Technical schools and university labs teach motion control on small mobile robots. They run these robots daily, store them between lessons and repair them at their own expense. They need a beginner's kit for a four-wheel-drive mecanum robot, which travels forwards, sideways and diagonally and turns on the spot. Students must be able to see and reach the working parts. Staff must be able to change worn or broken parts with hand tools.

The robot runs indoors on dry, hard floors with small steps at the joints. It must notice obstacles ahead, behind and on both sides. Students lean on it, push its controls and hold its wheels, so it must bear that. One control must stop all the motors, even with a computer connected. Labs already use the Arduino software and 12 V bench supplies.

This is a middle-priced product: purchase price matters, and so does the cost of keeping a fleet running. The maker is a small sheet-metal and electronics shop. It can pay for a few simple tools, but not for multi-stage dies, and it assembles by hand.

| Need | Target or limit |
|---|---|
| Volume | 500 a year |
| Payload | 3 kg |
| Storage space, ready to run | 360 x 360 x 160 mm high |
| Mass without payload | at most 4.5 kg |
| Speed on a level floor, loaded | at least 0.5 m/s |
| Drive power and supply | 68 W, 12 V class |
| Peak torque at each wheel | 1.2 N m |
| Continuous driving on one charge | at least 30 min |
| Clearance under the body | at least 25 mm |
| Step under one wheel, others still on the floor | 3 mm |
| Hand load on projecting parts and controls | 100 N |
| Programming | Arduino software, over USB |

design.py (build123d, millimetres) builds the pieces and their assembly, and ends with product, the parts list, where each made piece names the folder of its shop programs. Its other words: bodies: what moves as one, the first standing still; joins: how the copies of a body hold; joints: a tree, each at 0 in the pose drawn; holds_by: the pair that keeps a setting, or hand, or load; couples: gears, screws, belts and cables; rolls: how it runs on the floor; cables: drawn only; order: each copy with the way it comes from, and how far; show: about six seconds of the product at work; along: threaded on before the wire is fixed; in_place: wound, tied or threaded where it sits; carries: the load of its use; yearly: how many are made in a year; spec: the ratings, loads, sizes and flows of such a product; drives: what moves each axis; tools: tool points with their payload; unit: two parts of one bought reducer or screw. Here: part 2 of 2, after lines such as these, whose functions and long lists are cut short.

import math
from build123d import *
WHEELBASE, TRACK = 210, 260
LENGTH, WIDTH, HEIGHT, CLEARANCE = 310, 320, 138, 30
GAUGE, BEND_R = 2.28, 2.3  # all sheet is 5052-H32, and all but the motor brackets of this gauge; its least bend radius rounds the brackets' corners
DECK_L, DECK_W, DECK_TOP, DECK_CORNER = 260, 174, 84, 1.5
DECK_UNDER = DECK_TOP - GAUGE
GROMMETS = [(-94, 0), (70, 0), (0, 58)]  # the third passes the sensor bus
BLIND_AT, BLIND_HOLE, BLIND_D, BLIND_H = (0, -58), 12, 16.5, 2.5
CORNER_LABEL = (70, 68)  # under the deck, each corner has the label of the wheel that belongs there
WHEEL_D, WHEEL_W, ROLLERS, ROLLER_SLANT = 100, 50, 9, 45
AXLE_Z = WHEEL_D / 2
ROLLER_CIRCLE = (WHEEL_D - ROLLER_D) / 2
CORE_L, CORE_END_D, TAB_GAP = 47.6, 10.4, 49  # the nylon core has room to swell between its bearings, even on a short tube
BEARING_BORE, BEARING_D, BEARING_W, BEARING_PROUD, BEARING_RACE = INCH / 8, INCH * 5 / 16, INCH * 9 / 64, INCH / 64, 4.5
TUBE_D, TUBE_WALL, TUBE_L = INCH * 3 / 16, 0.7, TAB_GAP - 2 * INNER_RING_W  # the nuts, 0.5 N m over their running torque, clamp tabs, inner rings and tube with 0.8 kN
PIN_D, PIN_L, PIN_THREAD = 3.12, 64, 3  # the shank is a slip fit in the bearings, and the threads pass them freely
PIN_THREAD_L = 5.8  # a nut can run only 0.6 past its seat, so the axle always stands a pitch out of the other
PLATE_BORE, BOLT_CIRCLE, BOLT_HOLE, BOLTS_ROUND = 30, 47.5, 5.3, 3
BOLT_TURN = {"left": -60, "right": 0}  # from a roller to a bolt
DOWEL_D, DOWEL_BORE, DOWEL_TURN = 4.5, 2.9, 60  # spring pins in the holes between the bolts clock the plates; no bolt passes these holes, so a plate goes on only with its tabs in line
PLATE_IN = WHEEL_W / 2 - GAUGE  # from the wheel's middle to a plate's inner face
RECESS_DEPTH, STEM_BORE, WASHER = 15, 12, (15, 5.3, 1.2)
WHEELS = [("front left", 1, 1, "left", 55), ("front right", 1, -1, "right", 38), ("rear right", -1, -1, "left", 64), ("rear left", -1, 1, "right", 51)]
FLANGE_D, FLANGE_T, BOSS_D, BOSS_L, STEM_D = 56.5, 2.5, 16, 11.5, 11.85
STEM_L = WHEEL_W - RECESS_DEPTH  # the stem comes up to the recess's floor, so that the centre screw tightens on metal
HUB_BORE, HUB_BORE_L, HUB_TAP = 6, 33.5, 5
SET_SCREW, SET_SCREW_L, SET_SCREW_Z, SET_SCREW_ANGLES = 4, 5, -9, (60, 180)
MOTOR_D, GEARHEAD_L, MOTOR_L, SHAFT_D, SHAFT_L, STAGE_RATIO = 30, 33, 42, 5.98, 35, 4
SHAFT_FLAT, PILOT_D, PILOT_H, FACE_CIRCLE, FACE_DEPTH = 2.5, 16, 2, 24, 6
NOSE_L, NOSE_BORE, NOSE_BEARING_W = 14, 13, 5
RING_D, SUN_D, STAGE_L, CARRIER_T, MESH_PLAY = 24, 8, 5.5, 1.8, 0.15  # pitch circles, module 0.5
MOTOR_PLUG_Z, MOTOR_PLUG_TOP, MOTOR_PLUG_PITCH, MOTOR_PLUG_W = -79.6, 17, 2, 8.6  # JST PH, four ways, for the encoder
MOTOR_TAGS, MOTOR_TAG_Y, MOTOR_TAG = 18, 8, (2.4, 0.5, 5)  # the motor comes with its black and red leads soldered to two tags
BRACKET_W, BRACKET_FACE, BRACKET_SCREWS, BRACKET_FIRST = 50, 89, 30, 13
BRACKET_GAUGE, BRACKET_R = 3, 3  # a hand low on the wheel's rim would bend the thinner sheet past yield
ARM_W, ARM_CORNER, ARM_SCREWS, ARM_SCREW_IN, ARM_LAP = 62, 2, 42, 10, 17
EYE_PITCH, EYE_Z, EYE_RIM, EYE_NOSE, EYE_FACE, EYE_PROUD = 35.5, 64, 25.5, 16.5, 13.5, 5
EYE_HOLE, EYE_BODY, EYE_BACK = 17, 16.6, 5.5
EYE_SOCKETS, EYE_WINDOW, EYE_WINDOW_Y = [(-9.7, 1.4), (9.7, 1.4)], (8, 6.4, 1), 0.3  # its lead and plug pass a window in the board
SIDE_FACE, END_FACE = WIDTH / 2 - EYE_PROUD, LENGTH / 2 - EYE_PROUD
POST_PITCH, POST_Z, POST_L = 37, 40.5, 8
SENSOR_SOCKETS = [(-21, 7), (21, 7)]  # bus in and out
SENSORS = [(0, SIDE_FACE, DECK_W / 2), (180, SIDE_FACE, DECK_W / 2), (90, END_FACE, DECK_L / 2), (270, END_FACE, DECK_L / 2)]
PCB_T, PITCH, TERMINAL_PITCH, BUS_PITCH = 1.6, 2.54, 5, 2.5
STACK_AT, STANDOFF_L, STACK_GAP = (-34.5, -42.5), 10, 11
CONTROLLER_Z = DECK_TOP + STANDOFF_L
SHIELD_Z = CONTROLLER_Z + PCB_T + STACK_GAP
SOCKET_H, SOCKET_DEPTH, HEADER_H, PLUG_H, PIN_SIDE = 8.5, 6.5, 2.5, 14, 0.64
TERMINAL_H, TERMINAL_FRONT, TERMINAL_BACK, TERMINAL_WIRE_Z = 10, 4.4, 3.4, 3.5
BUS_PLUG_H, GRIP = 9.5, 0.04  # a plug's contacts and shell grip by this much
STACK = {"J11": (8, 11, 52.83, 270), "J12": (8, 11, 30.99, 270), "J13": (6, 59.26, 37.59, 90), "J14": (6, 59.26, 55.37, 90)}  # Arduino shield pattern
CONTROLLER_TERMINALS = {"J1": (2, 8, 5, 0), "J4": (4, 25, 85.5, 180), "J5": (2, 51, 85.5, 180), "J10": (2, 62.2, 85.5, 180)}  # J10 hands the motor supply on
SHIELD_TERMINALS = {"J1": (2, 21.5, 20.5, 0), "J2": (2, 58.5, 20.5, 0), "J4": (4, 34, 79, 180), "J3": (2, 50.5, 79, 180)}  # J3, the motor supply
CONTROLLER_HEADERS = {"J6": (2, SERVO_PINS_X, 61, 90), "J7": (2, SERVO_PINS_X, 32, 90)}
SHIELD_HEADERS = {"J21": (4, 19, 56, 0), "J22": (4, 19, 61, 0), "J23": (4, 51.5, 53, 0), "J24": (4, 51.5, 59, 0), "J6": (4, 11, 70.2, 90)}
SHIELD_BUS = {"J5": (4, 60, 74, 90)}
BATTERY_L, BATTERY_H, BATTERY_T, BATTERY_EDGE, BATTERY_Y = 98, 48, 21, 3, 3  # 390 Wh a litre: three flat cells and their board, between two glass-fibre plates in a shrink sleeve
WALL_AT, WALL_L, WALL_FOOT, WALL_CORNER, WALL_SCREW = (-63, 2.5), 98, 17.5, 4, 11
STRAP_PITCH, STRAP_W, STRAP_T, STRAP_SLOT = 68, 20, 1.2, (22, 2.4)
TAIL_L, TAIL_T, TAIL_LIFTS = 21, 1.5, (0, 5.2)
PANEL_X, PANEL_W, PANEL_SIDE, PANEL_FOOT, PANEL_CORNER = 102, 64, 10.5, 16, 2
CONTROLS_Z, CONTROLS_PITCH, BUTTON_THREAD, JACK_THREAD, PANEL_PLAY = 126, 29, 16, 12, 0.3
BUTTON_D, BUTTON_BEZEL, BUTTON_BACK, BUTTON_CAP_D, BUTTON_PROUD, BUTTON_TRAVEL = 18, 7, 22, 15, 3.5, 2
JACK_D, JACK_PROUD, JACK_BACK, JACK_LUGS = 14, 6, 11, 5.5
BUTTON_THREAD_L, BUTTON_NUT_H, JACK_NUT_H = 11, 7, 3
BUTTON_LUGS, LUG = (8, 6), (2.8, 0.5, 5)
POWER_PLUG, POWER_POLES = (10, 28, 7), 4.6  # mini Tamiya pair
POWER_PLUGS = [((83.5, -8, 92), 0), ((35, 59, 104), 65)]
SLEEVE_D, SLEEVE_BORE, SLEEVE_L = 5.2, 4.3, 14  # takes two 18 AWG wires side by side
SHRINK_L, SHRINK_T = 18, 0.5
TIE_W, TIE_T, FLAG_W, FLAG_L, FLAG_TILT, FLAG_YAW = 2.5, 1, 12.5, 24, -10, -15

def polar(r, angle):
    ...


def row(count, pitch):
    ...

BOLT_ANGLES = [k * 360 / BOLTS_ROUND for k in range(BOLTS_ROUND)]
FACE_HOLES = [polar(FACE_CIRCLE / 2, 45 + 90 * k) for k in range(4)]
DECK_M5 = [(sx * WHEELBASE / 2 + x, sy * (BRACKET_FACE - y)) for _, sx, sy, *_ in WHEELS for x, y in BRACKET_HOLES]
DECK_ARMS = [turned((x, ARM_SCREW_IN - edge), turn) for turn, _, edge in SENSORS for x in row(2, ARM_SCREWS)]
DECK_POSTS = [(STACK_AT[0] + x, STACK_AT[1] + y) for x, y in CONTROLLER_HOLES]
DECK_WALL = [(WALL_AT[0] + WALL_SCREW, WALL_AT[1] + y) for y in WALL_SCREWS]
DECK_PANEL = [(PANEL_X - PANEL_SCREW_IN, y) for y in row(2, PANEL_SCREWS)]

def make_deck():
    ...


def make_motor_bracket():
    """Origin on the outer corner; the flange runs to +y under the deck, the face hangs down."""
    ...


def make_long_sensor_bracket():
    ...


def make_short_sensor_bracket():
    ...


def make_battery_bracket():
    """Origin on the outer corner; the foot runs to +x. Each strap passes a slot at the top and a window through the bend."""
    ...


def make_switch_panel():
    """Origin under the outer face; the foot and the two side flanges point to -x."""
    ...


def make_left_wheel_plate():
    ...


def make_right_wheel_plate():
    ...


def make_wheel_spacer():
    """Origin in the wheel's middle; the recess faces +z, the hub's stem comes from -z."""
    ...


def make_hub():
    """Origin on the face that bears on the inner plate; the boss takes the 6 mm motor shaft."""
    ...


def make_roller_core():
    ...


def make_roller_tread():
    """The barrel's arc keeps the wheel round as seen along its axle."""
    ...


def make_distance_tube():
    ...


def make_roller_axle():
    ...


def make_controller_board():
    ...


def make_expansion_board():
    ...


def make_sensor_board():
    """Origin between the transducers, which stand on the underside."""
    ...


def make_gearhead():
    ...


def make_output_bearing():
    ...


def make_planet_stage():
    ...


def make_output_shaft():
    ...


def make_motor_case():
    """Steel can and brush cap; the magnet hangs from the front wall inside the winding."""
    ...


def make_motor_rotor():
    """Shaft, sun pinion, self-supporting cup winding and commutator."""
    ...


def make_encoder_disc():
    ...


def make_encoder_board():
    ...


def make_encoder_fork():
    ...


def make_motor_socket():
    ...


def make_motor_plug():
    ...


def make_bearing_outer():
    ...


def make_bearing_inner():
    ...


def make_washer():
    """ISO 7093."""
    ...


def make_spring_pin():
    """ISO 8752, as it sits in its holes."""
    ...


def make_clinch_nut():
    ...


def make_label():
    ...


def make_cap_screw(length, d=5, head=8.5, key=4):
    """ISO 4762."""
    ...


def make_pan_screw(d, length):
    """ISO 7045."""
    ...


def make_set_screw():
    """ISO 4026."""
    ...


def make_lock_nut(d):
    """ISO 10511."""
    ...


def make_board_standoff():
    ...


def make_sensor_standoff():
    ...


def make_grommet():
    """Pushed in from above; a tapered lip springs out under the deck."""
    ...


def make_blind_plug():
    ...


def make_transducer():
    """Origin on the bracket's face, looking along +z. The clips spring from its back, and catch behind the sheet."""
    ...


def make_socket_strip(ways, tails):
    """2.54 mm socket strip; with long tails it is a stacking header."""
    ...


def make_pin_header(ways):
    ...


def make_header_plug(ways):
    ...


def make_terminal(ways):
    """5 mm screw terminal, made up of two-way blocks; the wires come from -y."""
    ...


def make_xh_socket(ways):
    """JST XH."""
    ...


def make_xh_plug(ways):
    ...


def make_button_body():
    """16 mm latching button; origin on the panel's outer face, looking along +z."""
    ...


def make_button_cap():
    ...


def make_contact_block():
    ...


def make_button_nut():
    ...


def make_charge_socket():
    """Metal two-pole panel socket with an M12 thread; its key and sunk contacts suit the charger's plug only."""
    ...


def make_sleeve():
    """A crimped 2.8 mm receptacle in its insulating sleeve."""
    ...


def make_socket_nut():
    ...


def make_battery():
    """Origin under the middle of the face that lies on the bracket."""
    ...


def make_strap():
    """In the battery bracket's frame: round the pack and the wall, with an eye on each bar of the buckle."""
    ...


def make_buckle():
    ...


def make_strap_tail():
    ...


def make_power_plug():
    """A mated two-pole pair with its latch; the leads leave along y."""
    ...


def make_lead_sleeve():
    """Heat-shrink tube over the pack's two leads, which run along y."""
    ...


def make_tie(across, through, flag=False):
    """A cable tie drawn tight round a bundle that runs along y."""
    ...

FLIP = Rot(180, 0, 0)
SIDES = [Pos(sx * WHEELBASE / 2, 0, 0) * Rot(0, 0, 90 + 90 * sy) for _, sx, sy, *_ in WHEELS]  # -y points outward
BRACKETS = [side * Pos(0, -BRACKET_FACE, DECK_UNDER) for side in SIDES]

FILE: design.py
MOTORS = [side * Pos(0, BRACKET_GAUGE - BRACKET_FACE, AXLE_Z) * Rot(90, 0, 0) for side in SIDES]
CENTRES = [side * Pos(0, -TRACK / 2, AXLE_Z) * Rot(90, 0, 0) for side in SIDES]
RIMS = [centre * Rot(0, 0, w[4]) for centre, w in zip(CENTRES, WHEELS)]
HUBS = [rim * Rot(0, 0, BOLT_TURN[w[3]]) * Pos(0, 0, -WHEEL_W / 2) for rim, w in zip(RIMS, WHEELS)]
BOLTS, DOWELS = ([hub * Rot(0, 0, turn + a) * Pos(BOLT_CIRCLE / 2, 0, 0) for hub in HUBS for a in BOLT_ANGLES] for turn in (0, DOWEL_TURN))
SPINDLES = [rim * Rot(0, 0, k * 360 / ROLLERS) * Pos(ROLLER_CIRCLE, 0, 0) * Rot(ROLLER_SLANT * (-1 if w[3] == "left" else 1), 0, 0) for rim, w in zip(RIMS, WHEELS) for k in range(ROLLERS)]
ENDS = [spindle * turn for spindle in SPINDLES for turn in (Rot(0, 0, 0), FLIP)]
STAGES = [[motor * Pos(0, 0, -NOSE_L - MESH_PLAY - k * STAGE_L) for motor in MOTORS] for k in (2, 1)]
ARMS = [Rot(0, 0, turn) * Pos(0, -face, DECK_UNDER) for turn, face, _ in SENSORS]
FACES = [arm * Pos(0, 0, EYE_Z - DECK_UNDER) * Rot(90, 0, 0) for arm in ARMS]  # +z looks outward
SENSOR_BOARDS = [face * Pos(0, 0, -GAUGE - POST_L) * Rot(0, 180, 0) for face in FACES]
POSTS = [face * Pos(x, POST_Z - EYE_Z, 0) for face in FACES for x in row(2, POST_PITCH)]
CONTROLLER, SHIELD = Pos(*STACK_AT, CONTROLLER_Z), Pos(*STACK_AT, SHIELD_Z)
WALL = Pos(*WALL_AT, DECK_TOP)
STRAPS = [WALL * Pos(0, y, 0) for y in row(2, STRAP_PITCH)]
BUTTON, JACK = [Pos(PANEL_X, y, CONTROLS_Z) * Rot(0, 90, 0) * Rot(0, 0, 90) for y in row(2, CONTROLS_PITCH)]
SLEEVES = [BUTTON * Pos(x, y, -BUTTON_BACK) for y in row(2, BUTTON_LUGS[1]) for x in row(2, BUTTON_LUGS[0])] + [JACK * Pos(x, 0, -JACK_BACK) for x in row(2, JACK_LUGS)]
POWER = [Pos(at) * Rot(0, 0, turn) for at, turn in POWER_PLUGS]


def plates(hand):
    return [rim * turn * Pos(0, 0, PLATE_IN) for rim, w in zip(RIMS, WHEELS) if w[3] == hand for turn in (Rot(0, 0, 0), FLIP)]


def labels(hand):
    """For each wheel of that hand: one on its outer plate, one under its corner of the deck."""
    return [at for hub, (_, sx, sy, side, _) in zip(HUBS, WHEELS) if side == hand
            for at in (hub * Pos(-BOLT_CIRCLE / 2, 0, WHEEL_W), Pos(sx * CORNER_LABEL[0], sy * CORNER_LABEL[1], DECK_UNDER) * FLIP)]


def on_board(board, connectors, ways):
    return [board * Pos(x, y, PCB_T) * Rot(0, 0, turn) for n, x, y, turn in connectors.values() if n == ways]


TERMINALS = {n: on_board(CONTROLLER, CONTROLLER_TERMINALS, n) + on_board(SHIELD, SHIELD_TERMINALS, n) for n in (2, 4)}
HEADERS = {2: on_board(CONTROLLER, CONTROLLER_HEADERS, 2), 4: on_board(SHIELD, SHIELD_HEADERS, 4)}
BUS = [board * Pos(*at, PCB_T) for board in SENSOR_BOARDS for at in SENSOR_SOCKETS] + on_board(SHIELD, SHIELD_BUS, 4)
EYE_PLUGS = [board * Pos(*at, PCB_T) for board in SENSOR_BOARDS for at in EYE_SOCKETS]
BUS_CHAIN = [(8, 2), (3, 4), (5, 0), (1, 6)]  # expansion board, left, front, right, rear sensor
BUS_PLUGGED = [k for pair in BUS_CHAIN for k in pair]


# ================================================================ harness
EYE_WIRE_D, SIGNAL_D, MOTOR_WIRE_D, POWER_WIRE_D, LEAD_D, BUS_D = 1, 1.3, 1.5, 2, 3.4, 2.6  # 28, 26, 22 and 18 AWG, sleeved 16 AWG, four-core 28 AWG
BUNDLE, LEAD_PAIR = (9.6, 3.4), (2 * LEAD_D + 0.4, LEAD_D + 0.2)  # across and through
LANES = [-3.6, -2.3, -1, 0.3, 1.9, 3.5]  # a motor's four encoder cores and two power wires, across its bundle
UNDER_Z = 73  # where wires run between deck and motors
X, Y, Z = Vector(1, 0, 0), Vector(0, 1, 0), Vector(0, 0, 1)
# Each run is a list of stations: a point, and the way across the bundle there.
REAR_RUN = [((-22, 56, 120), (0, 0.5, 0.9)), ((-45, 61, 116), (0, 0.6, 0.8)), ((-68, 65, 113), (0, 0.6, 0.8)), ((-90, 66, 111), (-0.3, 0.7, 0.6)), ((-104, 50, 110), (-0.9, 0.2, 0.4)),
            ((-103, 30, 114), (-1, 0, 0.1)), ((-99, 14, 110), (-1, 0, 0)), ((-97, 0, 104), (-1, 0, 0)), ((-91, -16, 108), (-1, 0, 0)),
            ((-91, -25, 99), (-1, 0, 0)), ((-92, -15, 93), (-1, 0, 0)), ((-94, -2, 90), (-1, 0, 0)), ((-94, 0, 82), (-1, 0, 0))]
FRONT_RUN = [((21, 60, 130), (-0.3, 0.7, 0.6)), ((40, 64, 128), (0, 0.8, 0.6)), ((58, 57, 125), (0.6, 0.6, 0.5)), ((64, 42, 119), (1, 0, 0.2)), ((62, 23, 110), (1, 0, 0)),
             ((67, 4, 101), (1, 0, 0)), ((70, 0, 91), (1, 0, 0)), ((70, 0, 83), (1, 0, 0))]
LEAD_RUN = [((-72, -43.4, 90), (-1, 0, 0)), ((-67, -57, 89), (-0.8, -0.6, 0)), ((-51, -65, 87), (0, -1, 0)), ((-35, -54, 87.5), (0.7, -0.7, 0)), ((-17, -37, 87), (0.7, -0.7, 0)),
            ((20, 4, 87), (0.7, -0.7, 0)), ((46, 26, 87), (0.4, -1, 0)), ((66, 30, 89), (-0.1, -1, 0)), ((80, 20, 92), (-0.9, -0.5, 0))]


def point(place, *at):
    return (place * Pos(*at)).position


def heading(place, way=Z):
    return point(place, *way) - place.position


def stations(run):
    """A frame at each station: x across the bundle, y along it."""
    points, frames = [Vector(p) for p, _ in run], []
    legs = [(b - a).normalized() for a, b in zip(points, points[1:])]
    for here, (_, across), before, after in zip(points, run, legs[:1] + legs, legs + legs[-1:]):
        along = (before + after).normalized()
        up = Vector(across).cross(along).normalized()
        frames.append(Location(Plane(origin=here, x_dir=along.cross(up), z_dir=up)))
    return frames


def strand(frames, across, through=0):
    return [(point(f, across, 0, through), heading(f, Y)) for f in frames]


def cable(d, colour, *way):
    """way: points, each alone or paired with its direction."""
    points = [Vector(w[0]) if len(tuple(w)) == 2 else Vector(w) for w in way]
    ways = [Vector(w[1]) if len(tuple(w)) == 2 else (points[k + 1] - points[k]).normalized() + (points[k] - points[k - 1]).normalized() for k, w in enumerate(way)]
    return {"d": d, "finish": colour + " plastic", "through": [["frame", [round(v, 2) for v in p], [round(v, 3) for v in w.normalized()]] for p, w in zip(points, ways)]}


def header_pin(place, ways, k):
    return point(place, row(ways, PITCH)[k], 0, HEADER_H + PLUG_H - 1)


def terminal_pole(place, ways, k):
    return point(place, row(ways, TERMINAL_PITCH)[k], -1, TERMINAL_WIRE_Z)


def encoder_pole(wheel, k):
    """The k-th way of a gearmotor's plug, along the motor's own x: 5 V, ground, A, B."""
    return point(MOTORS[wheel], row(4, MOTOR_PLUG_PITCH)[k], MOTOR_PLUG_TOP - 1, MOTOR_PLUG_Z)


def motor_tag(wheel, plus):
    """The red lead's tag lies at the motor's own +x."""
    return point(MOTORS[wheel], row(2, MOTOR_TAGS)[plus], MOTOR_TAG_Y + MOTOR_TAG[1] / 2, MOTOR_PLUG_Z)


def plug_pole(plug, end, pole):
    """A power plug's pole and the way out of it."""
    return point(POWER[plug], pole * POWER_POLES / 2, end * (POWER_PLUG[1] / 2 - 3), 0), heading(POWER[plug], Y) * end


def inward(port):
    return port[0], -port[1]


REAR, FRONT, LEAD = stations(REAR_RUN), stations(FRONT_RUN), stations(LEAD_RUN)
TIES, LEAD_TIE, MARKERS = [REAR[0], REAR[3], FRONT[3], FRONT[6]], LEAD[3], [*REAR[7:9], FRONT[5] * Pos(0, -TIE_W, 0)]
LEAD_SLEEVE = stations(LEAD_RUN[3:5])[0] * Pos(0, SHRINK_L / 2 + 2 * TIE_W, 0)


def motor_wiring():
    """Under the deck the six wires fan out, each in its own lane, so that they can cross to their poles."""
    wires = []
    for wheel, run, side, header, terminal, first in ((2, REAR, 1, 0, 0, 0), (3, REAR, -1, 1, 0, 2), (0, FRONT, 1, 2, 1, 0), (1, FRONT, -1, 3, 1, 2)):
        for k, lane in enumerate(LANES):
            along, red = strand(run, lane, side * 0.8), (k == 5) == (side > 0)
            end = encoder_pole(wheel, k) if k < 4 else motor_tag(wheel, red)
            out, last = math.copysign(1, end.X), along[-1][0]
            aside = end.Y + math.copysign(SIGNAL_D, end.Y) * (k - 2)
            down = [((last.X + end.X) / 2, aside, UNDER_Z + 1), (end, -Z)] if run is REAR else [((last.X + 9, last.Y + 2 * side, UNDER_Z), X), ((end.X - 8, aside, UNDER_Z + 1), X), (end, -Z)]
            if k < 4:
                start = header_pin(HEADERS[4][header], 4, k if run is REAR else 3 - k)
                arch = Vector(-9, 40, 130) if run is REAR else Vector(7, 42, 133)
                lead = [(start, Z), Vector(start.X, start.Y + 8, 132 + side), arch + X * out * (-1.6 - lane) + Z * 0.8 * side]
                wires.append(cable(SIGNAL_D, "#e9b4d0" if k == 1 else "white", *lead, *along, *down))
            else:
                start = terminal_pole(TERMINALS[4][terminal], 4, first + k - 4)
                lead = [(start, Y), (start + Y * 5, Y), Vector(start.X - 2 * out, 59, (start.Z + along[0][0].Z) / 2)]
                wires.append(cable(MOTOR_WIRE_D, "red" if red else "black", *lead, *along[run is REAR:], *down))
    return wires


def jumper_wiring():
    wires = []
    for k, colour in enumerate(("#f0562c", "yellow", "yellow", "#f0562c")):
        start, end = header_pin(HEADERS[2][k // 2], 2, k % 2), header_pin(HEADERS[4][4], 4, 3 - k)
        y, low = start.Y, -4 - 4 * k
        wires.append(cable(SIGNAL_D, colour, (start, Z), (-38, y + 2 * (k % 2), 120), (-49, (2 * y + low) / 3, 111), (-52 - k / 2, low - 4, 97), ((-56, low + 3, 90 + k / 2), Y), (-57, 16, 103 + k),
                           (-51, 36 - 2 * k, 120), ((-33, end.Y + 3, 131), X), (end, -Z)))
    return wires


def power_wiring():
    """One wire in each plug contact and terminal; the branches are twin crimps in the receptacles."""
    lug = lambda k, up=0: (point(SLEEVES[k], 0, up * POWER_WIRE_D / 2, -SLEEVE_L + 1), -X)
    common, contact, lamp_minus, lamp_plus, charge_plus, charge_minus = range(len(SLEEVES))
    supply, onward, branch = ([(terminal_pole(TERMINALS[2][n], 2, k), -Y) for k in range(2)] for n in (1, 2, 5))  # controller J5 and J10, expansion J3
    mouth = lambda pole, far: (pole[0] + Y * far, -Y)
    return [*[cable(LEAD_D, "black", *strand(LEAD, pole * (LEAD_D + 0.1) / 2), inward(plug_pole(0, 1, -pole))) for pole in (-1, 1)],
            cable(POWER_WIRE_D, "red", plug_pole(0, -1, 1), (81, -32, 91), (68, -36, 92), (55, -29, 101), (53, -22, 115), inward(lug(common, -1))),
            cable(POWER_WIRE_D, "black", plug_pole(0, -1, -1), (78, -29, 93), (66, -32, 94), (53, -26, 103), (49, -22, 120), inward(lug(lamp_minus, -1))),
            cable(POWER_WIRE_D, "red", lug(charge_plus), (62, 10, 125), (50, -2, 124), (52, -15, 124), inward(lug(common, 1))),
            cable(POWER_WIRE_D, "black", lug(lamp_minus, 1), (54, -17, 130), (45, -5, 129), (58, 14, 128), inward(lug(charge_minus, 1))),
            cable(POWER_WIRE_D, "black", lug(charge_minus, -1), (62, 13, 120), (55, 12, 106), (55, 28, 97), (57, 44, 99), inward(plug_pole(1, -1, 1))),
            cable(POWER_WIRE_D, "red", lug(lamp_plus), ((49, -12, 134), -X), ((41, -13, 127), -Z), ((49, -12, 120), X), inward(lug(contact, 1))),
            cable(POWER_WIRE_D, "red", lug(contact, -1), (55, -8, 117), (51, 2, 104), (52, 28, 99), (55, 43, 102), inward(plug_pole(1, -1, -1))),
            cable(POWER_WIRE_D, "red", plug_pole(1, 1, -1), (15, 60, 102), mouth(supply[0], 4), supply[0]),
            cable(POWER_WIRE_D, "black", plug_pole(1, 1, 1), (15, 69, 103), (10, 60, 100), mouth(supply[1], 4), supply[1]),
            *[cable(POWER_WIRE_D, colour, inward(a), inward(mouth(a, 4)), ((a[0].X + b[0].X) / 2, 54, 106), mouth(b, 6), b) for colour, a, b in zip(("red", "black"), onward, branch)]]


def eye_wiring():
    """Each transducer's own two leads, through the board's window to their plug."""
    wires = []
    for n, plug in enumerate(EYE_PLUGS):
        board, inboard = SENSOR_BOARDS[n // 2], heading(plug)
        for k, colour in enumerate(("red", "black")):
            start = point(board, row(2, EYE_PITCH)[n % 2] - row(2, BUS_PITCH)[k] / 2, 0, EYE_BACK - POST_L)
            end = point(plug, row(2, BUS_PITCH)[k], 0, BUS_PLUG_H - 1)
            rise = start + inboard * (end - start).dot(inboard)
            crown = (rise + end) / 2 + inboard * max((end - rise).length / 2 + 1, 4 * EYE_WIRE_D)
            wires.append(cable(EYE_WIRE_D, colour, (start, inboard), (rise, inboard), (crown, end - rise), (end, -inboard)))
    return wires


def bus_wiring():
    port = lambda k: (point(BUS[k], 0, 0, BUS_PLUG_H - 1), heading(BUS[k]))
    z = EYE_Z + SENSOR_SOCKETS[0][1]
    ways = [[(22, 39, 126), (10, 49, 117), (3, 55, 105), ((*GROMMETS[2], 94), -Z), ((*GROMMETS[2], 83), -Z), (-5, 69, z), (-20, 105, z)],
            *[[(sx * 24, sy * 90, z), (sx * 45, sy * 40, z), (sx * 85, sy * 22, z)][::order] for sx, sy, order in ((1, 1, 1), (1, -1, -1), (-1, -1, 1))]]
    return [cable(BUS_D, "white", port(a), *way, inward(port(b))) for (a, b), way in zip(BUS_CHAIN, ways)]


if __name__ == "__main__":
    left_plate, right_plate, spacer, hub = make_left_wheel_plate(), make_right_wheel_plate(), make_wheel_spacer(), make_hub()
    core, tread, tube, axle = make_roller_core(), make_roller_tread(), make_distance_tube(), make_roller_axle()
    outer, inner, washer, dowel, label = make_bearing_outer(), make_bearing_inner(), make_washer(), make_spring_pin(), make_label()
    motor_bracket, long_bracket, short_bracket = make_motor_bracket(), make_long_sensor_bracket(), make_short_sensor_bracket()
    gearhead, nose_bearing, shaft, stage = make_gearhead(), make_output_bearing(), make_output_shaft(), make_planet_stage()
    case, rotor, disc, encoder, fork = make_motor_case(), make_motor_rotor(), make_encoder_disc(), make_encoder_board(), make_encoder_fork()
    motor_socket, motor_plug = make_motor_socket(), make_motor_plug()
    bus_socket, bus_plug, eye_socket, eye_plug = make_xh_socket(4), make_xh_plug(4), make_xh_socket(2), make_xh_plug(2)
    m5x10, m5x60, set_screw = make_cap_screw(10), make_cap_screw(60), make_set_screw()
    m3x6, m3x8, m3x10, m25x5 = make_pan_screw(3, 6), make_pan_screw(3, 8), make_pan_screw(3, 10), make_pan_screw(2.5, 5)
    nut3, nut5, clinch_nut = make_lock_nut(3), make_lock_nut(5), make_clinch_nut()
    eye, sensor_board, sensor_post, board_post = make_transducer(), make_sensor_board(), make_sensor_standoff(), make_board_standoff()
    strip = {n: make_socket_strip(n, 1.3) for n in (6, 8)}
    stacker = {n: make_socket_strip(n, STACK_GAP - SOCKET_H + SOCKET_DEPTH) for n in (6, 8)}
    terminal, header, plug = ({n: make(n) for n in (2, 4)} for make in (make_terminal, make_pin_header, make_header_plug))
    grommet, strap, buckle, tail, power_plug = make_grommet(), make_strap(), make_buckle(), make_strap_tail(), make_power_plug()
    sleeve, tie, lead_tie, marker = make_sleeve(), make_tie(*BUNDLE), make_tie(*LEAD_PAIR), make_tie(*BUNDLE, flag=True)
    assembly = Compound(children=[
        Pos(0, 0, DECK_UNDER) * make_deck(),  # Deck-1
        *[Pos(*at, DECK_TOP) * grommet for at in GROMMETS],  # Grommet
        Pos(*BLIND_AT, DECK_TOP) * make_blind_plug(),  # Blind plug-1
        *[at * motor_bracket for at in BRACKETS],  # Motor bracket
        *[Pos(*at, DECK_UNDER - BRACKET_GAUGE) * FLIP * clinch_nut for at in DECK_M5],  # Bracket nut
        *[Pos(*at, DECK_TOP) * m5x10 for at in DECK_M5],  # Bracket screw
        *[at * gearhead for at in MOTORS],  # Gearhead
        *[at * Pos(0, 0, z) * nose_bearing for at in MOTORS for z in (-NOSE_L, PILOT_H / 2 - NOSE_BEARING_W)],  # Output bearing
        *[at * Rot(0, 0, w[4] + BOLT_TURN[w[3]] + SET_SCREW_ANGLES[0]) * shaft for at, w in zip(MOTORS, WHEELS)],  # Output shaft
        *[at * stage for at in STAGES[0]],  # First stage
        *[at * stage for at in STAGES[1]],  # Second stage
        *[at * case for at in MOTORS],  # Motor case
        *[at * rotor for at in MOTORS],  # Motor rotor
        *[at * disc for at in MOTORS],  # Encoder disc
        *[at * encoder for at in MOTORS],  # Encoder board
        *[at * fork for at in MOTORS],  # Encoder fork
        *[at * motor_socket for at in MOTORS],  # Motor socket
        *[at * motor_plug for at in MOTORS],  # Motor plug
        *[at * Pos(*hole, BRACKET_GAUGE) * m3x8 for at in MOTORS for hole in FACE_HOLES],  # Motor screw
        *[at * hub for at in HUBS],  # Hub
        *[at * Rot(0, 0, a) * Pos(r + SET_SCREW_L, 0, SET_SCREW_Z) * Rot(0, 90, 0) * set_screw for at in HUBS for a, r in zip(SET_SCREW_ANGLES, (SHAFT_FLAT, SHAFT_D / 2))],  # Set screw
        *[at * left_plate for at in plates("left")],  # Left wheel plate
        *[at * right_plate for at in plates("right")],  # Right wheel plate
        *[at * Pos(0, 0, WHEEL_W / 2) * spacer for at in HUBS],  # Wheel spacer
        *[at * dowel for at in DOWELS],  # Spring pin
        *[at * label for at in labels("left")],  # Left label
        *[at * label for at in labels("right")],  # Right label
        *[at * Pos(0, 0, WHEEL_W) * m5x60 for at in BOLTS],  # Wheel bolt
        *[at * Pos(0, 0, -FLANGE_T) * FLIP * nut5 for at in BOLTS],  # Wheel nut
        *[at * Pos(0, 0, STEM_L) * washer for at in HUBS],  # Centre washer
        *[at * Pos(0, 0, STEM_L + WASHER[2]) * m5x10 for at in HUBS],  # Centre screw
        *[at * core for at in SPINDLES],  # Roller core
        *[at * tread for at in SPINDLES],  # Roller tread
        *[at * Pos(0, 0, -TUBE_L / 2) * tube for at in SPINDLES],  # Distance tube
        *[at * axle for at in SPINDLES],  # Roller axle
        *[at * Pos(0, 0, TUBE_L / 2 + BEARING_PROUD) * outer for at in ENDS],  # Bearing outer ring
        *[at * Pos(0, 0, TUBE_L / 2) * inner for at in ENDS],  # Bearing inner ring
        *[at * Pos(0, 0, TAB_GAP / 2 + GAUGE) * Rot(0, 0, 30) * nut3 for at in ENDS],  # Roller nut
        *[at * long_bracket for at in ARMS[:2]],  # Long sensor bracket
        *[at * short_bracket for at in ARMS[2:]],  # Short sensor bracket
        *[Pos(*at, DECK_UNDER - GAUGE) * FLIP * nut3 for at in DECK_ARMS],  # Sensor bracket nut
        *[Pos(*at, DECK_TOP) * m3x10 for at in DECK_ARMS],  # Sensor bracket screw
        *[at * Pos(x, 0, 0) * eye for at in FACES for x in row(2, EYE_PITCH)],  # Transducer
        *[at * sensor_board for at in SENSOR_BOARDS],  # Sensor board
        *[at * Pos(0, 0, -GAUGE - POST_L) * sensor_post for at in POSTS],  # Sensor standoff
        *[at * end * m25x5 for at in POSTS for end in (Pos(0, 0, 0), Pos(0, 0, -GAUGE - POST_L - PCB_T) * FLIP)],  # Sensor screw
        *[at * bus_socket for at in BUS],  # Bus socket
        *[BUS[k] * bus_plug for k in BUS_PLUGGED],  # Bus plug
        *[at * eye_socket for at in EYE_PLUGS],  # Transducer socket
        *[at * eye_plug for at in EYE_PLUGS],  # Transducer plug
        *[Pos(*at, DECK_TOP) * board_post for at in DECK_POSTS],  # Board standoff
        *[Pos(*at) * end * m3x6 for end in (Pos(0, 0, DECK_UNDER) * FLIP, Pos(0, 0, CONTROLLER_Z + PCB_T)) for at in DECK_POSTS],  # Board screw
        CONTROLLER * make_controller_board(),  # Controller board-1
        SHIELD * make_expansion_board(),  # Expansion board-1
        *[at * strip[8] for at in on_board(CONTROLLER, STACK, 8)],  # Digital socket
        *[at * strip[6] for at in on_board(CONTROLLER, STACK, 6)],  # Analog socket
        *[at * stacker[8] for at in on_board(SHIELD, STACK, 8)],  # Digital stacking header
        *[at * stacker[6] for at in on_board(SHIELD, STACK, 6)],  # Analog stacking header
        *[at * terminal[2] for at in TERMINALS[2]],  # Power terminal
        *[at * terminal[4] for at in TERMINALS[4]],  # Motor terminal
        *[at * header[2] for at in HEADERS[2]],  # Two pin header
        *[at * header[4] for at in HEADERS[4]],  # Four pin header
        *[at * Pos(0, 0, HEADER_H) * plug[2] for at in HEADERS[2]],  # Two pin plug
        *[at * Pos(0, 0, HEADER_H) * plug[4] for at in HEADERS[4]],  # Four pin plug
        WALL * make_battery_bracket(),  # Battery bracket-1
        *[Pos(*at, DECK_UNDER) * FLIP * m3x10 for at in DECK_WALL],  # Battery bracket screw
        *[Pos(*at, DECK_TOP + GAUGE) * nut3 for at in DECK_WALL],  # Battery bracket nut
        WALL * Pos(0, BATTERY_Y, STRAP_T) * make_battery(),  # Battery-1
        *[at * strap for at in STRAPS],  # Strap
        *[at * buckle for at in STRAPS],  # Buckle
        *[at * Pos(-BATTERY_T - STRAP_T, 0, lift) * tail for at, lift in zip(STRAPS, TAIL_LIFTS)],  # Strap tail
        Pos(PANEL_X, 0, DECK_TOP) * make_switch_panel(),  # Switch panel-1
        *[Pos(*at, DECK_TOP + GAUGE) * m3x10 for at in DECK_PANEL],  # Panel screw
        *[Pos(*at, DECK_UNDER) * FLIP * nut3 for at in DECK_PANEL],  # Panel nut
        BUTTON * make_button_body(),  # Button body-1
        BUTTON * make_button_cap(),  # Button cap-1
        BUTTON * make_contact_block(),  # Contact block-1
        BUTTON * Pos(0, 0, -GAUGE) * FLIP * make_button_nut(),  # Button nut-1
        JACK * make_charge_socket(),  # Charge socket-1
        JACK * Pos(0, 0, -GAUGE) * FLIP * make_socket_nut(),  # Socket nut-1
        *[at * sleeve for at in SLEEVES],  # Receptacle
        *[at * power_plug for at in POWER],  # Power plug
        *[at * tie for at in TIES],  # Cable tie
        LEAD_TIE * lead_tie,  # Lead tie-1
        LEAD_SLEEVE * make_lead_sleeve(),  # Lead sleeve-1
        *[at * marker for at in MARKERS],  # Marker tie
    ])

# ================================================================ product
def copies(piece, count, group=0):
    """The names of one group of count copies of a piece."""
    return [f"{piece}-{group * count + k + 1}" for k in range(count)]


def one(piece, index):
    return f"{piece}-{index + 1}"


def put(names, way=None, travel=20):
    return {"put": [names] if isinstance(names, str) else names, **({"from": [round(v, 6) for v in way], "travel": travel} if way else {})}


def hinge(name, on, place):
    return {"name": name, "type": "hinge", "on": on, "moves": name, "at": list(place.position), "axis": list(heading(place))}


def made(folder, material, finish):
    return {"folder": folder, "material": material, "finish": finish}


def bought(name, finish, material, grams, **more):
    return {"bought": name, "finish": finish, "material": material, "grams": grams, **more}


def thread(male, d, pitch, start, end):
    return {"male": male, "d": d, "pitch": pitch, "from": list(start), "to": list(end)}


NAMES = [w[0] + " wheel" for w in WHEELS]
SHEET, RED, BLUE = "aluminium 5052-H32", "#a51f42 anodised aluminium", "#2d5f8c anodised aluminium"
GEARMOTOR = "planetary gearbox 64:1 with coreless DC motor 12 V 17 W and optical encoder 12 CPR"
GEARMOTOR_PARTS = {"Gearhead": 1, "Output bearing": 2, "Output shaft": 1, "Second stage": 1, "First stage": 1, "Motor case": 1, "Motor rotor": 1, "Encoder disc": 1, "Encoder board": 1, "Encoder fork": 1, "Motor socket": 1}
SWITCH, STRAP = "latching push button switch 16 mm, 12 V 10 A, with green lamp", "hook-and-loop battery strap 20 x 200 with buckle"
BEARING = "ball bearing R2-5 ZZ EE, 3.175 x 7.938 x 3.571, with extended inner ring"
# 14.1 mN m/A through 64:1 at 70%, at the motor's 1.4 A and at the 2 A that the bridges chop it to. Loaded, 1 m/s2 sideways asks 0.15 N m, and the wheels slip at 0.7.
RATED_NM, PEAK_NM = 0.8, 1.2
WHEEL_RPM = 120  # running free, 117 on the pack's 11.1 V and 133 when it is full; a bridge drops 0.2 V at 1.4 A
PAYLOAD_KG, HAND_N = 3, 100


def wheel_pair(piece, i):
    """The two copies of a handed piece that go with a wheel."""
    hand = WHEELS[i][3]
    return copies(f"{hand.capitalize()} {piece}", 2, sum(w[3] == hand for w in WHEELS[:i]))


def sensor_arm(i):
    return one("Long sensor bracket", i) if i < 2 else one("Short sensor bracket", i - 2)


def wheel_copies(i):
    counts = {"Output shaft": 1, "Hub": 1, "Set screw": 2, "Wheel spacer": 1, "Spring pin": BOLTS_ROUND, "Wheel bolt": BOLTS_ROUND, "Wheel nut": BOLTS_ROUND, "Centre washer": 1, "Centre screw": 1,
              "Roller axle": ROLLERS, "Distance tube": ROLLERS, "Bearing inner ring": 2 * ROLLERS, "Roller nut": 2 * ROLLERS}
    return [*wheel_pair("wheel plate", i), wheel_pair("label", i)[0], *[name for piece, count in counts.items() for name in copies(piece, count, i)]]


def roller_steps(n):
    """Its two bearings shut the tube in, so a roller is handled as one piece."""
    axis, core = heading(SPINDLES[n]), one("Roller core", n)
    steps = [put(core), put(one("Roller tread", n), axis, CORE_L)]
    steps += [put(one("Distance tube", n), axis, CORE_L)]
    steps += [put([one("Bearing outer ring", end), one("Bearing inner ring", end)], way, 6) for end, way in ((2 * n, axis), (2 * n + 1, -axis))]
    return {"group": f"roller {n + 1}", "steps": steps}


def wheel_steps(i):
    """The rollers go in while the outer plate is still loose on its bolts: lifted 0.7, it opens each pair of tabs by 0.5.
    The spring pins then clock the plates, the wheel nuts draw them home, and only then do the roller nuts go on."""
    out, (outer_plate, inner_plate), rollers = heading(HUBS[i]), wheel_pair("wheel plate", i), range(i * ROLLERS, (i + 1) * ROLLERS)
    steps = [put(inner_plate), put(one("Wheel spacer", i), out, 25), put(outer_plate, out, 15), put(one("Hub", i), -out, STEM_L + 5), put(copies("Wheel bolt", BOLTS_ROUND, i), out, 65)]
    for n in rollers:
        steps += [put(f"@roller {n + 1}", heading(SPINDLES[n], X), 22), put(one("Roller axle", n), heading(SPINDLES[n]), PIN_L + 3)]
    steps += [put(copies("Spring pin", BOLTS_ROUND, i), out, WHEEL_W + 5), put(copies("Wheel nut", BOLTS_ROUND, i), -out, 15)]
    steps += [put(one("Roller nut", end), heading(ENDS[end]), 8) for n in rollers for end in (2 * n + 1, 2 * n)]
    steps += [put(one("Centre washer", i), out), put(one("Centre screw", i), out, 30), put(wheel_pair("label", i)[0], out, 8)]
    return [*map(roller_steps, rollers), {"group": NAMES[i], "steps": steps}]


def drive_steps(i):
    out, unit = heading(MOTORS[i]), [name for piece, count in GEARMOTOR_PARTS.items() for name in copies(piece, count, i)]
    return [{"group": f"drive {i + 1}", "steps": [put(one("Motor bracket", i)), put(copies("Bracket nut", 4, i), -Z, 8), put(unit, -out, SHAFT_L + 5),
                                                 put(copies("Motor screw", 4, i), out, 10), put(one("Motor plug", i), Z, 10)]},
            put(f"@drive {i + 1}", -Z, 25), put(copies("Bracket screw", 4, i), Z, 15)]


def sensor_steps(i):
    out, screws = heading(FACES[i]), copies("Sensor screw", 4, i)
    plugs = [one("Bus plug", BUS_PLUGGED.index(k)) for k in (2 * i, 2 * i + 1) if k in BUS_PLUGGED] + copies("Transducer plug", 2, i)
    return [{"group": f"sensor board {i + 1}", "steps": [put(one("Sensor board", i)), put(copies("Bus socket", 2, i) + copies("Transducer socket", 2, i), -out, 6)]},
            {"group": f"sensor {i + 1}", "steps": [put(sensor_arm(i)), put(copies("Transducer", 2, i), out, 15), put(copies("Sensor standoff", 2, i), -out, 10), put(screws[::2], out, 8),
                                                  put(f"@sensor board {i + 1}", -out, 10), put(screws[1::2], -out, 8), put(plugs, -out, 8)]},
            put(f"@sensor {i + 1}", -Z, 25), put(copies("Sensor bracket screw", 2, i), Z, 12), put(copies("Sensor bracket nut", 2, i), -Z, 7)]


ON_CONTROLLER = [*copies("Digital socket", 2), *copies("Analog socket", 2), *copies("Power terminal", 3), "Motor terminal-1", *copies("Two pin header", 2)]
ON_SHIELD = [*copies("Digital stacking header", 2), *copies("Analog stacking header", 2), *copies("Power terminal", 3, 1), "Motor terminal-2", *copies("Four pin header", 5), "Bus socket-9"]

product = {
    "name": "4WD mecanum wheel robot kit",
    "yearly": 500,
    "pieces": {
        "Deck": made("deck", SHEET, RED),
        "Motor bracket": made("motor_bracket", SHEET, BLUE),
        "Long sensor bracket": made("long_sensor_bracket", SHEET, RED),
        "Short sensor bracket": made("short_sensor_bracket", SHEET, RED),
        "Switch panel": made("switch_panel", SHEET, RED),
        "Battery bracket": made("battery_bracket", SHEET, "#cfcfc8 anodised aluminium"),
        "Left wheel plate": made("left_wheel_plate", SHEET, "#e2e1dd anodised aluminium"),
        "Right wheel plate": made("right_wheel_plate", SHEET, "#e2e1dd anodised aluminium"),
        "Wheel spacer": made("wheel_spacer", "PA6", "white plastic"),
        "Hub": {**made("hub", "aluminium 6061-T6", "aluminium"), "threads": [thread(False, HUB_TAP, 0.8, (0, 0, STEM_L), (0, 0, HUB_BORE_L - FLANGE_T - BOSS_L)),
                *[thread(False, SET_SCREW, 0.7, (*polar(BOSS_D / 2, a), SET_SCREW_Z), (*polar(HUB_BORE / 2, a), SET_SCREW_Z)) for a in SET_SCREW_ANGLES]]},
        "Roller core": made("roller_core", "PA6", "white plastic"),
        "Roller tread": made("roller_tread", "TPU", "#37375f plastic"),
        "Roller axle": {**made("roller_axle", "cold-heading steel C10C", "zinc steel"), "threads": [thread(True, PIN_THREAD, 0.5, (0, 0, s * PIN_L / 2), (0, 0, s * (PIN_L / 2 - PIN_THREAD_L))) for s in (-1, 1)]},
        "Distance tube": made("distance_tube", "aluminium 6061-T6", "aluminium"),
        "Controller board": made("controller_board", "FR4", "green plastic"),
        "Expansion board": made("expansion_board", "FR4", "green plastic"),
        "Sensor board": made("sensor_board", "FR4", "green plastic"),
        # The next eleven are the parts of one bought gearmotor, their masses shared out from some 0.2 kg
        "Gearhead": bought(GEARMOTOR, "blackened steel", "steel", 56, threads=[thread(False, 3, 0.5, (*at, 0), (*at, -FACE_DEPTH)) for at in FACE_HOLES]),
        "Output bearing": bought(GEARMOTOR, "steel", "steel", 2.7),
        "Output shaft": bought(GEARMOTOR, "steel", "steel", 20),
        "First stage": bought(GEARMOTOR, "steel", "steel", 12),
        "Second stage": bought(GEARMOTOR, "steel", "steel", 12),
        "Motor case": bought(GEARMOTOR, "zinc steel", "steel", 85),
        "Motor rotor": bought(GEARMOTOR, "copper", "copper", 18),
        "Encoder disc": bought(GEARMOTOR, "black plastic", "PC", 0.3),
        "Encoder board": bought(GEARMOTOR, "green plastic", "FR4", 2.5),
        "Encoder fork": bought(GEARMOTOR, "black plastic", "PC", 0.5),
        "Motor socket": bought(GEARMOTOR, "white plastic", "PA6", 0.5),
        "Motor plug": bought("JST PH plug, 4 ways, 2 A", "white plastic", "PA6", 0.4),
        "Bearing outer ring": bought(BEARING, "steel", "steel", 0.65),
        "Bearing inner ring": bought(BEARING, "steel", "steel", 0.27),
        "Spring pin": bought("slotted spring pin ISO 8752 4.5 x 50", "stainless steel", "stainless steel 420", 3.6),
        "Left label": bought("self-adhesive label 29 x 9, printed Left", "#ececf6 plastic", "PET", 0.04),
        "Right label": bought("self-adhesive label 29 x 9, printed Right", "#ececf6 plastic", "PET", 0.04),
        "Roller nut": {"bought": "ISO10511 M3"},
        # Wheel bolts are tightened 1.5 N m over their nuts' running torque: 1.5 kN each, 11 MPa on the nylon under the plates, and 16 N m of grip at the hub's flange
        "Wheel bolt": {"bought": "ISO4762 M5x60", "finish": "stainless steel"},
        "Wheel nut": {"bought": "ISO7040 M5"},
        # Screws that have no lock nut (centre, set, bracket, motor, sensor and board screws) go in with medium threadlocker
        "Centre screw": {"bought": "ISO4762 M5x10", "finish": "stainless steel"},
        "Centre washer": bought("large washer ISO 7093, 5.3 x 15 x 1.2", "zinc steel", "steel", 1.5),
        "Set screw": {"bought": "ISO4026 M4x5"},
        "Bracket screw": {"bought": "ISO4762 M5x10", "finish": "stainless steel"},
        "Bracket nut": {"bought": "CLINCH M5"},
        "Sensor bracket nut": {"bought": "ISO10511 M3"},
        "Motor screw": {"bought": "ISO7045 M3x8"},
        "Sensor bracket screw": {"bought": "ISO7045 M3x10"},
        "Sensor screw": {"bought": "ISO7045 M2.5x5"},
        "Board screw": {"bought": "ISO7045 M3x6"},
        "Battery bracket screw": {"bought": "ISO7045 M3x10"},
        "Battery bracket nut": {"bought": "ISO10511 M3"},
        "Panel screw": {"bought": "ISO7045 M3x10"},
        "Panel nut": {"bought": "ISO10511 M3"},
        "Board standoff": bought("brass hex standoff M3 x 10, tapped through", "brass", "brass", 1, threads=[thread(False, 3, 0.5, (0, 0, STANDOFF_L), (0, 0, 0))]),
        "Sensor standoff": bought("brass hex standoff M2.5 x 8, tapped through", "brass", "brass", 0.6, threads=[thread(False, 2.5, 0.45, (0, 0, POST_L), (0, 0, 0))]),
        "Grommet": bought("rubber grommet for a 17 mm hole", "black rubber", "rubber", 1.3),
        "Blind plug": bought("blind rubber grommet for a 12 mm hole", "black plastic", "rubber", 1),
        "Transducer": bought("sealed ultrasonic transducer 40 kHz with snap-in bezel and leads", "#26262a plastic", "ABS", 6),
        "Transducer socket": bought("JST XH socket, 2 ways, 3 A", "white plastic", "PA6", 0.3),
        "Transducer plug": bought("JST XH plug, 2 ways, 3 A", "white plastic", "PA6", 0.2),
        "Bus socket": bought("JST XH socket, 4 ways, 3 A", "white plastic", "PA6", 0.5),
        "Bus plug": bought("JST XH plug, 4 ways, 3 A", "white plastic", "PA6", 0.4),
        "Digital socket": bought("socket strip 2.54 mm, 8 ways, 3 A", "black plastic", "PBT-GF30", 0.7),
        "Analog socket": bought("socket strip 2.54 mm, 6 ways, 3 A", "black plastic", "PBT-GF30", 0.5),
        "Digital stacking header": bought("stacking header 2.54 mm, 8 ways, 3 A", "black plastic", "PBT-GF30", 0.9),
        "Analog stacking header": bought("stacking header 2.54 mm, 6 ways, 3 A", "black plastic", "PBT-GF30", 0.7),
        "Power terminal": bought("screw terminal block 5 mm, 2 ways, 10 A", "#9fd08a plastic", "PA6", 2),
        "Motor terminal": bought("screw terminal block 5 mm, 4 ways, 10 A", "#9fd08a plastic", "PA6", 4),
        "Two pin header": bought("pin header 2.54 mm, 2 ways", "black plastic", "PBT-GF30", 0.15),
        "Four pin header": bought("pin header 2.54 mm, 4 ways", "black plastic", "PBT-GF30", 0.3),
        "Two pin plug": bought("crimp plug 2.54 mm, 2 ways", "black plastic", "PA6", 0.3),
        "Four pin plug": bought("crimp plug 2.54 mm, 4 ways", "black plastic", "PA6", 0.6),
        "Battery": bought("lithium-polymer battery pack 3S 11.1 V 3500 mAh with protection board, fuse 10 A and thermistor", "#2a8fe0 plastic", "PVC", 200),
        "Strap": bought(STRAP, "#bcd878 fabric", "fabric", 3),
        "Buckle": bought(STRAP, "black plastic", "acetal (POM)", 1.5),
        "Strap tail": bought(STRAP, "#2a2a2a fabric", "fabric", 0.4),
        "Button body": bought(SWITCH, "black plastic", "PA6", 5, threads=[thread(True, BUTTON_THREAD, 1, (0, 0, 0), (0, 0, -BUTTON_THREAD_L))]),
        "Button cap": bought(SWITCH, "#12b06a plastic", "PC", 1),
        "Contact block": bought(SWITCH, "#3a9ad8 plastic", "PA6", 3),
        "Button nut": bought("ring nut M16 x 1", "black plastic", "PA6", 0.8, threads=[thread(False, BUTTON_THREAD, 1, (0, 0, 0), (0, 0, BUTTON_NUT_H))]),
        "Charge socket": bought("keyed panel socket, 2 sunk contacts, 12 V 5 A, M12, to fit the charger's plug", "chrome", "brass", 11, threads=[thread(True, JACK_THREAD, 1, (0, 0, 0), (0, 0, -JACK_BACK))]),
        "Socket nut": bought("panel nut M12 x 1", "chrome", "brass", 2, threads=[thread(False, JACK_THREAD, 1, (0, 0, 0), (0, 0, JACK_NUT_H))]),
        "Receptacle": bought("insulated crimp terminal, receptacle 2.8 mm, for 0.8 to 2 mm2 in one or two wires", "black plastic", "PVC", 0.4),
        "Power plug": bought("mini Tamiya plug and socket, 2 poles, 10 A", "#a9c86e plastic", "PA6", 3),
        "Cable tie": bought("cable tie 2.5 x 100", "white plastic", "PA6", 0.2),
        "Lead tie": bought("cable tie 2.5 x 80", "white plastic", "PA6", 0.2),
        "Lead sleeve": bought("heat-shrink tube 9 x 18", "#2a2a2a plastic", "LDPE", 0.2, flexible=True),
        "Marker tie": bought("cable tie with marker tag 2.5 x 110", "#d8d4dc plastic", "PA6", 0.5),
    },
    "bodies": {
        "frame": ["Deck-1"],
        **{name: wheel_copies(i) for i, name in enumerate(NAMES)},
        **{f"{w[0]} rotor": [one("Motor rotor", i), one("Encoder disc", i)] for i, w in enumerate(WHEELS)},
        **{f"{w[0]} carrier {k + 1}": [one(stage, i)] for i, w in enumerate(WHEELS) for k, stage in enumerate(("First stage", "Second stage"))},
        **{f"roller {n + 1}": [one("Roller core", n), one("Roller tread", n), *copies("Bearing outer ring", 2, n)] for n in range(len(SPINDLES))},
        "button": ["Button cap-1"],
    },
    "joins": [
        *[[one("Roller tread", n), one("Roller core", n), "overmould"] for n in range(len(SPINDLES))],
        # This fit only stops rattling: the core's two shoulders and the axle's nuts keep roller and bearings in place
        *[[one("Bearing outer ring", k), one("Roller core", k // 2), "press"] for k in range(len(ENDS))],
        *[[pin, part, "press"] for i in range(len(WHEELS)) for pin in copies("Spring pin", BOLTS_ROUND, i) for part in (one("Wheel spacer", i), *wheel_pair("wheel plate", i))],
        *[[label, part, "glue"] for i in range(len(WHEELS)) for label, part in zip(wheel_pair("label", i), (wheel_pair("wheel plate", i)[0], "Deck-1"))],
        *[[one("Bracket nut", k), one("Motor bracket", k // 4), "press"] for k in range(len(DECK_M5))],
        *[[one("Transducer", k), sensor_arm(k // 2), "snap"] for k in range(2 * len(SENSORS))],
        *[[one(piece, k), one("Sensor board", k // 2), "solder"] for piece in ("Transducer socket", "Bus socket") for k in range(2 * len(SENSORS))],
        *[[name, "Controller board-1", "solder"] for name in ON_CONTROLLER],
        *[[name, "Expansion board-1", "solder"] for name in ON_SHIELD],
        *[[one("Bus plug", n), one("Bus socket", k), "press"] for n, k in enumerate(BUS_PLUGGED)],
        *[[one("Transducer plug", k), one("Transducer socket", k), "press"] for k in range(len(EYE_PLUGS))],
        *[[one("Motor plug", i), one("Motor socket", i), "press"] for i in range(len(WHEELS))],
        *[[one(kind + " stacking header", k), one(kind + " socket", k), "press"] for kind in ("Digital", "Analog") for k in range(2)],
        *[[one(kind + " pin plug", k), one(kind + " pin header", k), "press"] for kind, ways in (("Two", 2), ("Four", 4)) for k in range(len(HEADERS[ways]))],
        *[[one("Receptacle", k), "Contact block-1" if k < 4 else "Charge socket-1", "press"] for k in range(len(SLEEVES))],
        *[[name, part, "tie"] for name in copies("Strap", 2) for part in ("Battery-1", "Battery bracket-1")],  # drawn tight through the buckle and closed by its hooks
    ],
    "joints": [
        *[hinge(name, "frame", centre) for name, centre in zip(NAMES, CENTRES)],
        *[hinge(f"{w[0]} rotor", "frame", motor * Pos(0, 0, -GEARHEAD_L - MOTOR_L / 2)) for w, motor in zip(WHEELS, MOTORS)],
        *[hinge(f"{w[0]} carrier {k + 1}", "frame", STAGES[k][i]) for i, w in enumerate(WHEELS) for k in range(2)],
        *[hinge(f"roller {n + 1}", NAMES[n // ROLLERS], spindle) for n, spindle in enumerate(SPINDLES)],
        {"name": "button", "type": "slide", "on": "frame", "moves": "button", "at": list(BUTTON.position), "axis": [-1, 0, 0], "range": [0, BUTTON_TRAVEL], "holds_by": ["Button cap-1", "Button body-1"]},  # its own latch: one push on, the next off
    ],
    "couples": [
        *[{"follows": f"{w[0]} carrier 2", "drive": NAMES[i], "ratio": STAGE_RATIO, "between": [one("Second stage", i), one("Output shaft", i)], "unit": True} for i, w in enumerate(WHEELS)],
        *[{"follows": f"{w[0]} carrier 1", "drive": f"{w[0]} carrier 2", "ratio": STAGE_RATIO, "between": [one("First stage", i), one("Second stage", i)], "unit": True} for i, w in enumerate(WHEELS)],
        *[{"follows": f"{w[0]} rotor", "drive": f"{w[0]} carrier 1", "ratio": STAGE_RATIO, "between": [one("Motor rotor", i), one("First stage", i)], "unit": True} for i, w in enumerate(WHEELS)],
    ],
    "drives": [{"joint": name, "by": [one("Motor case", i), one("Motor rotor", i)], "rated": RATED_NM, "peak": PEAK_NM, "speed": 6 * WHEEL_RPM, "brake": False} for i, name in enumerate(NAMES)],
    "rolls": {"along": [1, 0, 0], "wheels": [[name, *copies("Roller tread", ROLLERS, i)] for i, name in enumerate(NAMES)]},
    "tools": [{"on": "Deck-1", "at": [0, 0, DECK_TOP], "payload_kg": PAYLOAD_KG}],
    "carries": [{"on": ["Deck-1"], "newtons": round(9.81 * PAYLOAD_KG)}],
    # Rails
    #   Pack, 11.1 V (12.6 V full), 5.6 A with four loaded motors and 8 A with all four at their limit, fused at 10 A: lead, plug 1, button, plug 2, controller J5.
    #   Motor rail, 11.1 V: 2.8 A, 4 A peak, to the DRV8262 double bridge of each board; from controller J10 to expansion J3 in 18 AWG.
    #   The button is the stop: the motor rail has no other source. The controller's barrel socket and USB feed only the logic, and diodes keep them off the rail and the pack.
    #   Charge, 12.6 V, 1 A: panel socket to the pack's side of the button. The button's lamp lies on the switched side. All panel wires are 18 AWG.
    #   5 V logic, 0.12 A, from the controller's regulator or USB: processor, and through the stacking headers the expansion board's bus driver and bridge logic.
    #   5 V sensors, 0.13 A, from the expansion board's regulator: encoders and ultrasonic sensors. 3.3 V, 0.05 A, from the controller: radio socket and the bridges' current reference.
    # Loads
    #   Rear motors: controller J4; front motors: expansion J4. 1.4 A each, on the motor's own red and black 22 AWG leads (7 A) through the grommets. No brakes.
    #   A 2.1 ohm winding would draw 6 A from rest: each bridge chops it at 2.3 A, 2 A in the mean, and itself bears 8 A, more than the 5 A of a shorted motor at full speed.
    #   A chip loses 0.6 W with both its motors at 1.4 A, some 25 K. A wheel that is held fast warms its motor with 8 W, until the program sees its encoder stand still.
    #   Encoders: expansion J21 to J24, a four-core ribbon each (5 V, ground, A, B), pinned alike in all four motor plugs.
    #   Four jumpers take speed and direction of the front motors from controller J6 and J7 to expansion J6.
    #   Ultrasonic sensors: one chain from expansion J5 (5 V, ground, RS-485 A and B); each transducer plugs into its board.
    "cables": motor_wiring() + jumper_wiring() + power_wiring() + bus_wiring() + eye_wiring(),
    # Wires have no steps: the motor and sensor leads pass the grommets before the controller goes on, and its terminals are tightened before the expansion board
    "order": [
        put("Deck-1"), put([*copies("Grommet", len(GROMMETS)), "Blind plug-1"], Z, 8), put([wheel_pair("label", i)[1] for i in range(len(WHEELS))], -Z, 8),
        put(copies("Board standoff", 4), Z), put(copies("Board screw", 4), -Z, 10),
        put("Battery bracket-1", Z), put(copies("Battery bracket screw", len(DECK_WALL)), -Z, 12), put(copies("Battery bracket nut", len(DECK_WALL)), Z, 8),
        put("Switch panel-1", Z), put(copies("Panel screw", 2), Z, 12), put(copies("Panel nut", 2), -Z, 8),
        put(["Button body-1", "Button cap-1", "Contact block-1"], X, 30), put("Button nut-1", -X, 28), put("Charge socket-1", X), put("Socket nut-1", -X), put(copies("Receptacle", len(SLEEVES)), -X, 8),
        *[step for i in range(len(SENSORS)) for step in sensor_steps(i)],
        *[step for i in range(len(WHEELS)) for step in drive_steps(i)],
        {"put": ["Lead sleeve-1"], "in_place": "threaded"},
        {"group": "controller", "steps": [put("Controller board-1"), put(ON_CONTROLLER, Z, 8)]},
        put("@controller", Z), put(copies("Board screw", 4, 1), Z, 12), put(copies("Two pin plug", 2), Z, 10),
        {"group": "expansion", "steps": [put("Expansion board-1"), put(ON_SHIELD, Z, 14)]},
        put("@expansion", Z), put([*copies("Four pin plug", 5), "Bus plug-1"], Z, 10),
        *[step for i in range(len(WHEELS)) for step in (*wheel_steps(i), put("@" + NAMES[i], heading(HUBS[i]), SHAFT_L + 5),
                                                        *[put(one("Set screw", 2 * i + k), heading(HUBS[i], Vector(*polar(1, a))), 8) for k, a in enumerate(SET_SCREW_ANGLES)])],
        put("Battery-1", Z, 55),
        put(copies("Buckle", 2), Z), *[{"put": [one(piece, k) for piece in ("Strap", "Strap tail")], "in_place": "threaded"} for k in range(2)],
        {"put": ["Power plug-1"], "path": [[-26, 0, 0], [0, 0, 55]]}, put("Power plug-2", Z, 40),
        {"put": [*copies("Cable tie", len(TIES)), "Lead tie-1", *copies("Marker tie", len(MARKERS))], "in_place": "tied"},
    ],
    "show": [
        {"move": {"button": BUTTON_TRAVEL}, "seconds": 0.4},
        {"move": {"roll": 450}, "seconds": 2},
        {"move": {"roll": -250, **{f"roller {n + 1}": 360 for n in range(len(SPINDLES))}}, "seconds": 2.2},
        {"move": {"roll": 0}, "seconds": 1},
        {"move": {"button": 0}, "seconds": 0.4},
    ],
    "spec": {"size": [LENGTH, WIDTH, HEIGHT], "grams": 3800, "volts": 12, "watts": 68,
             "loads": [{"joint": NAMES[0], "newton_metres": PEAK_NM},  # the other three drives have the same pieces and the same torque
                       {"on": "Long sensor bracket-1", "newtons": HAND_N, "way": [0, 0, -1], "at": [0, ARM_SCREW_IN - SIDE_FACE, DECK_UNDER]},
                       {"on": "Switch panel-1", "newtons": HAND_N, "way": [-1, 0, 0], "at": [PANEL_X, 0, CONTROLS_Z]}]},
}
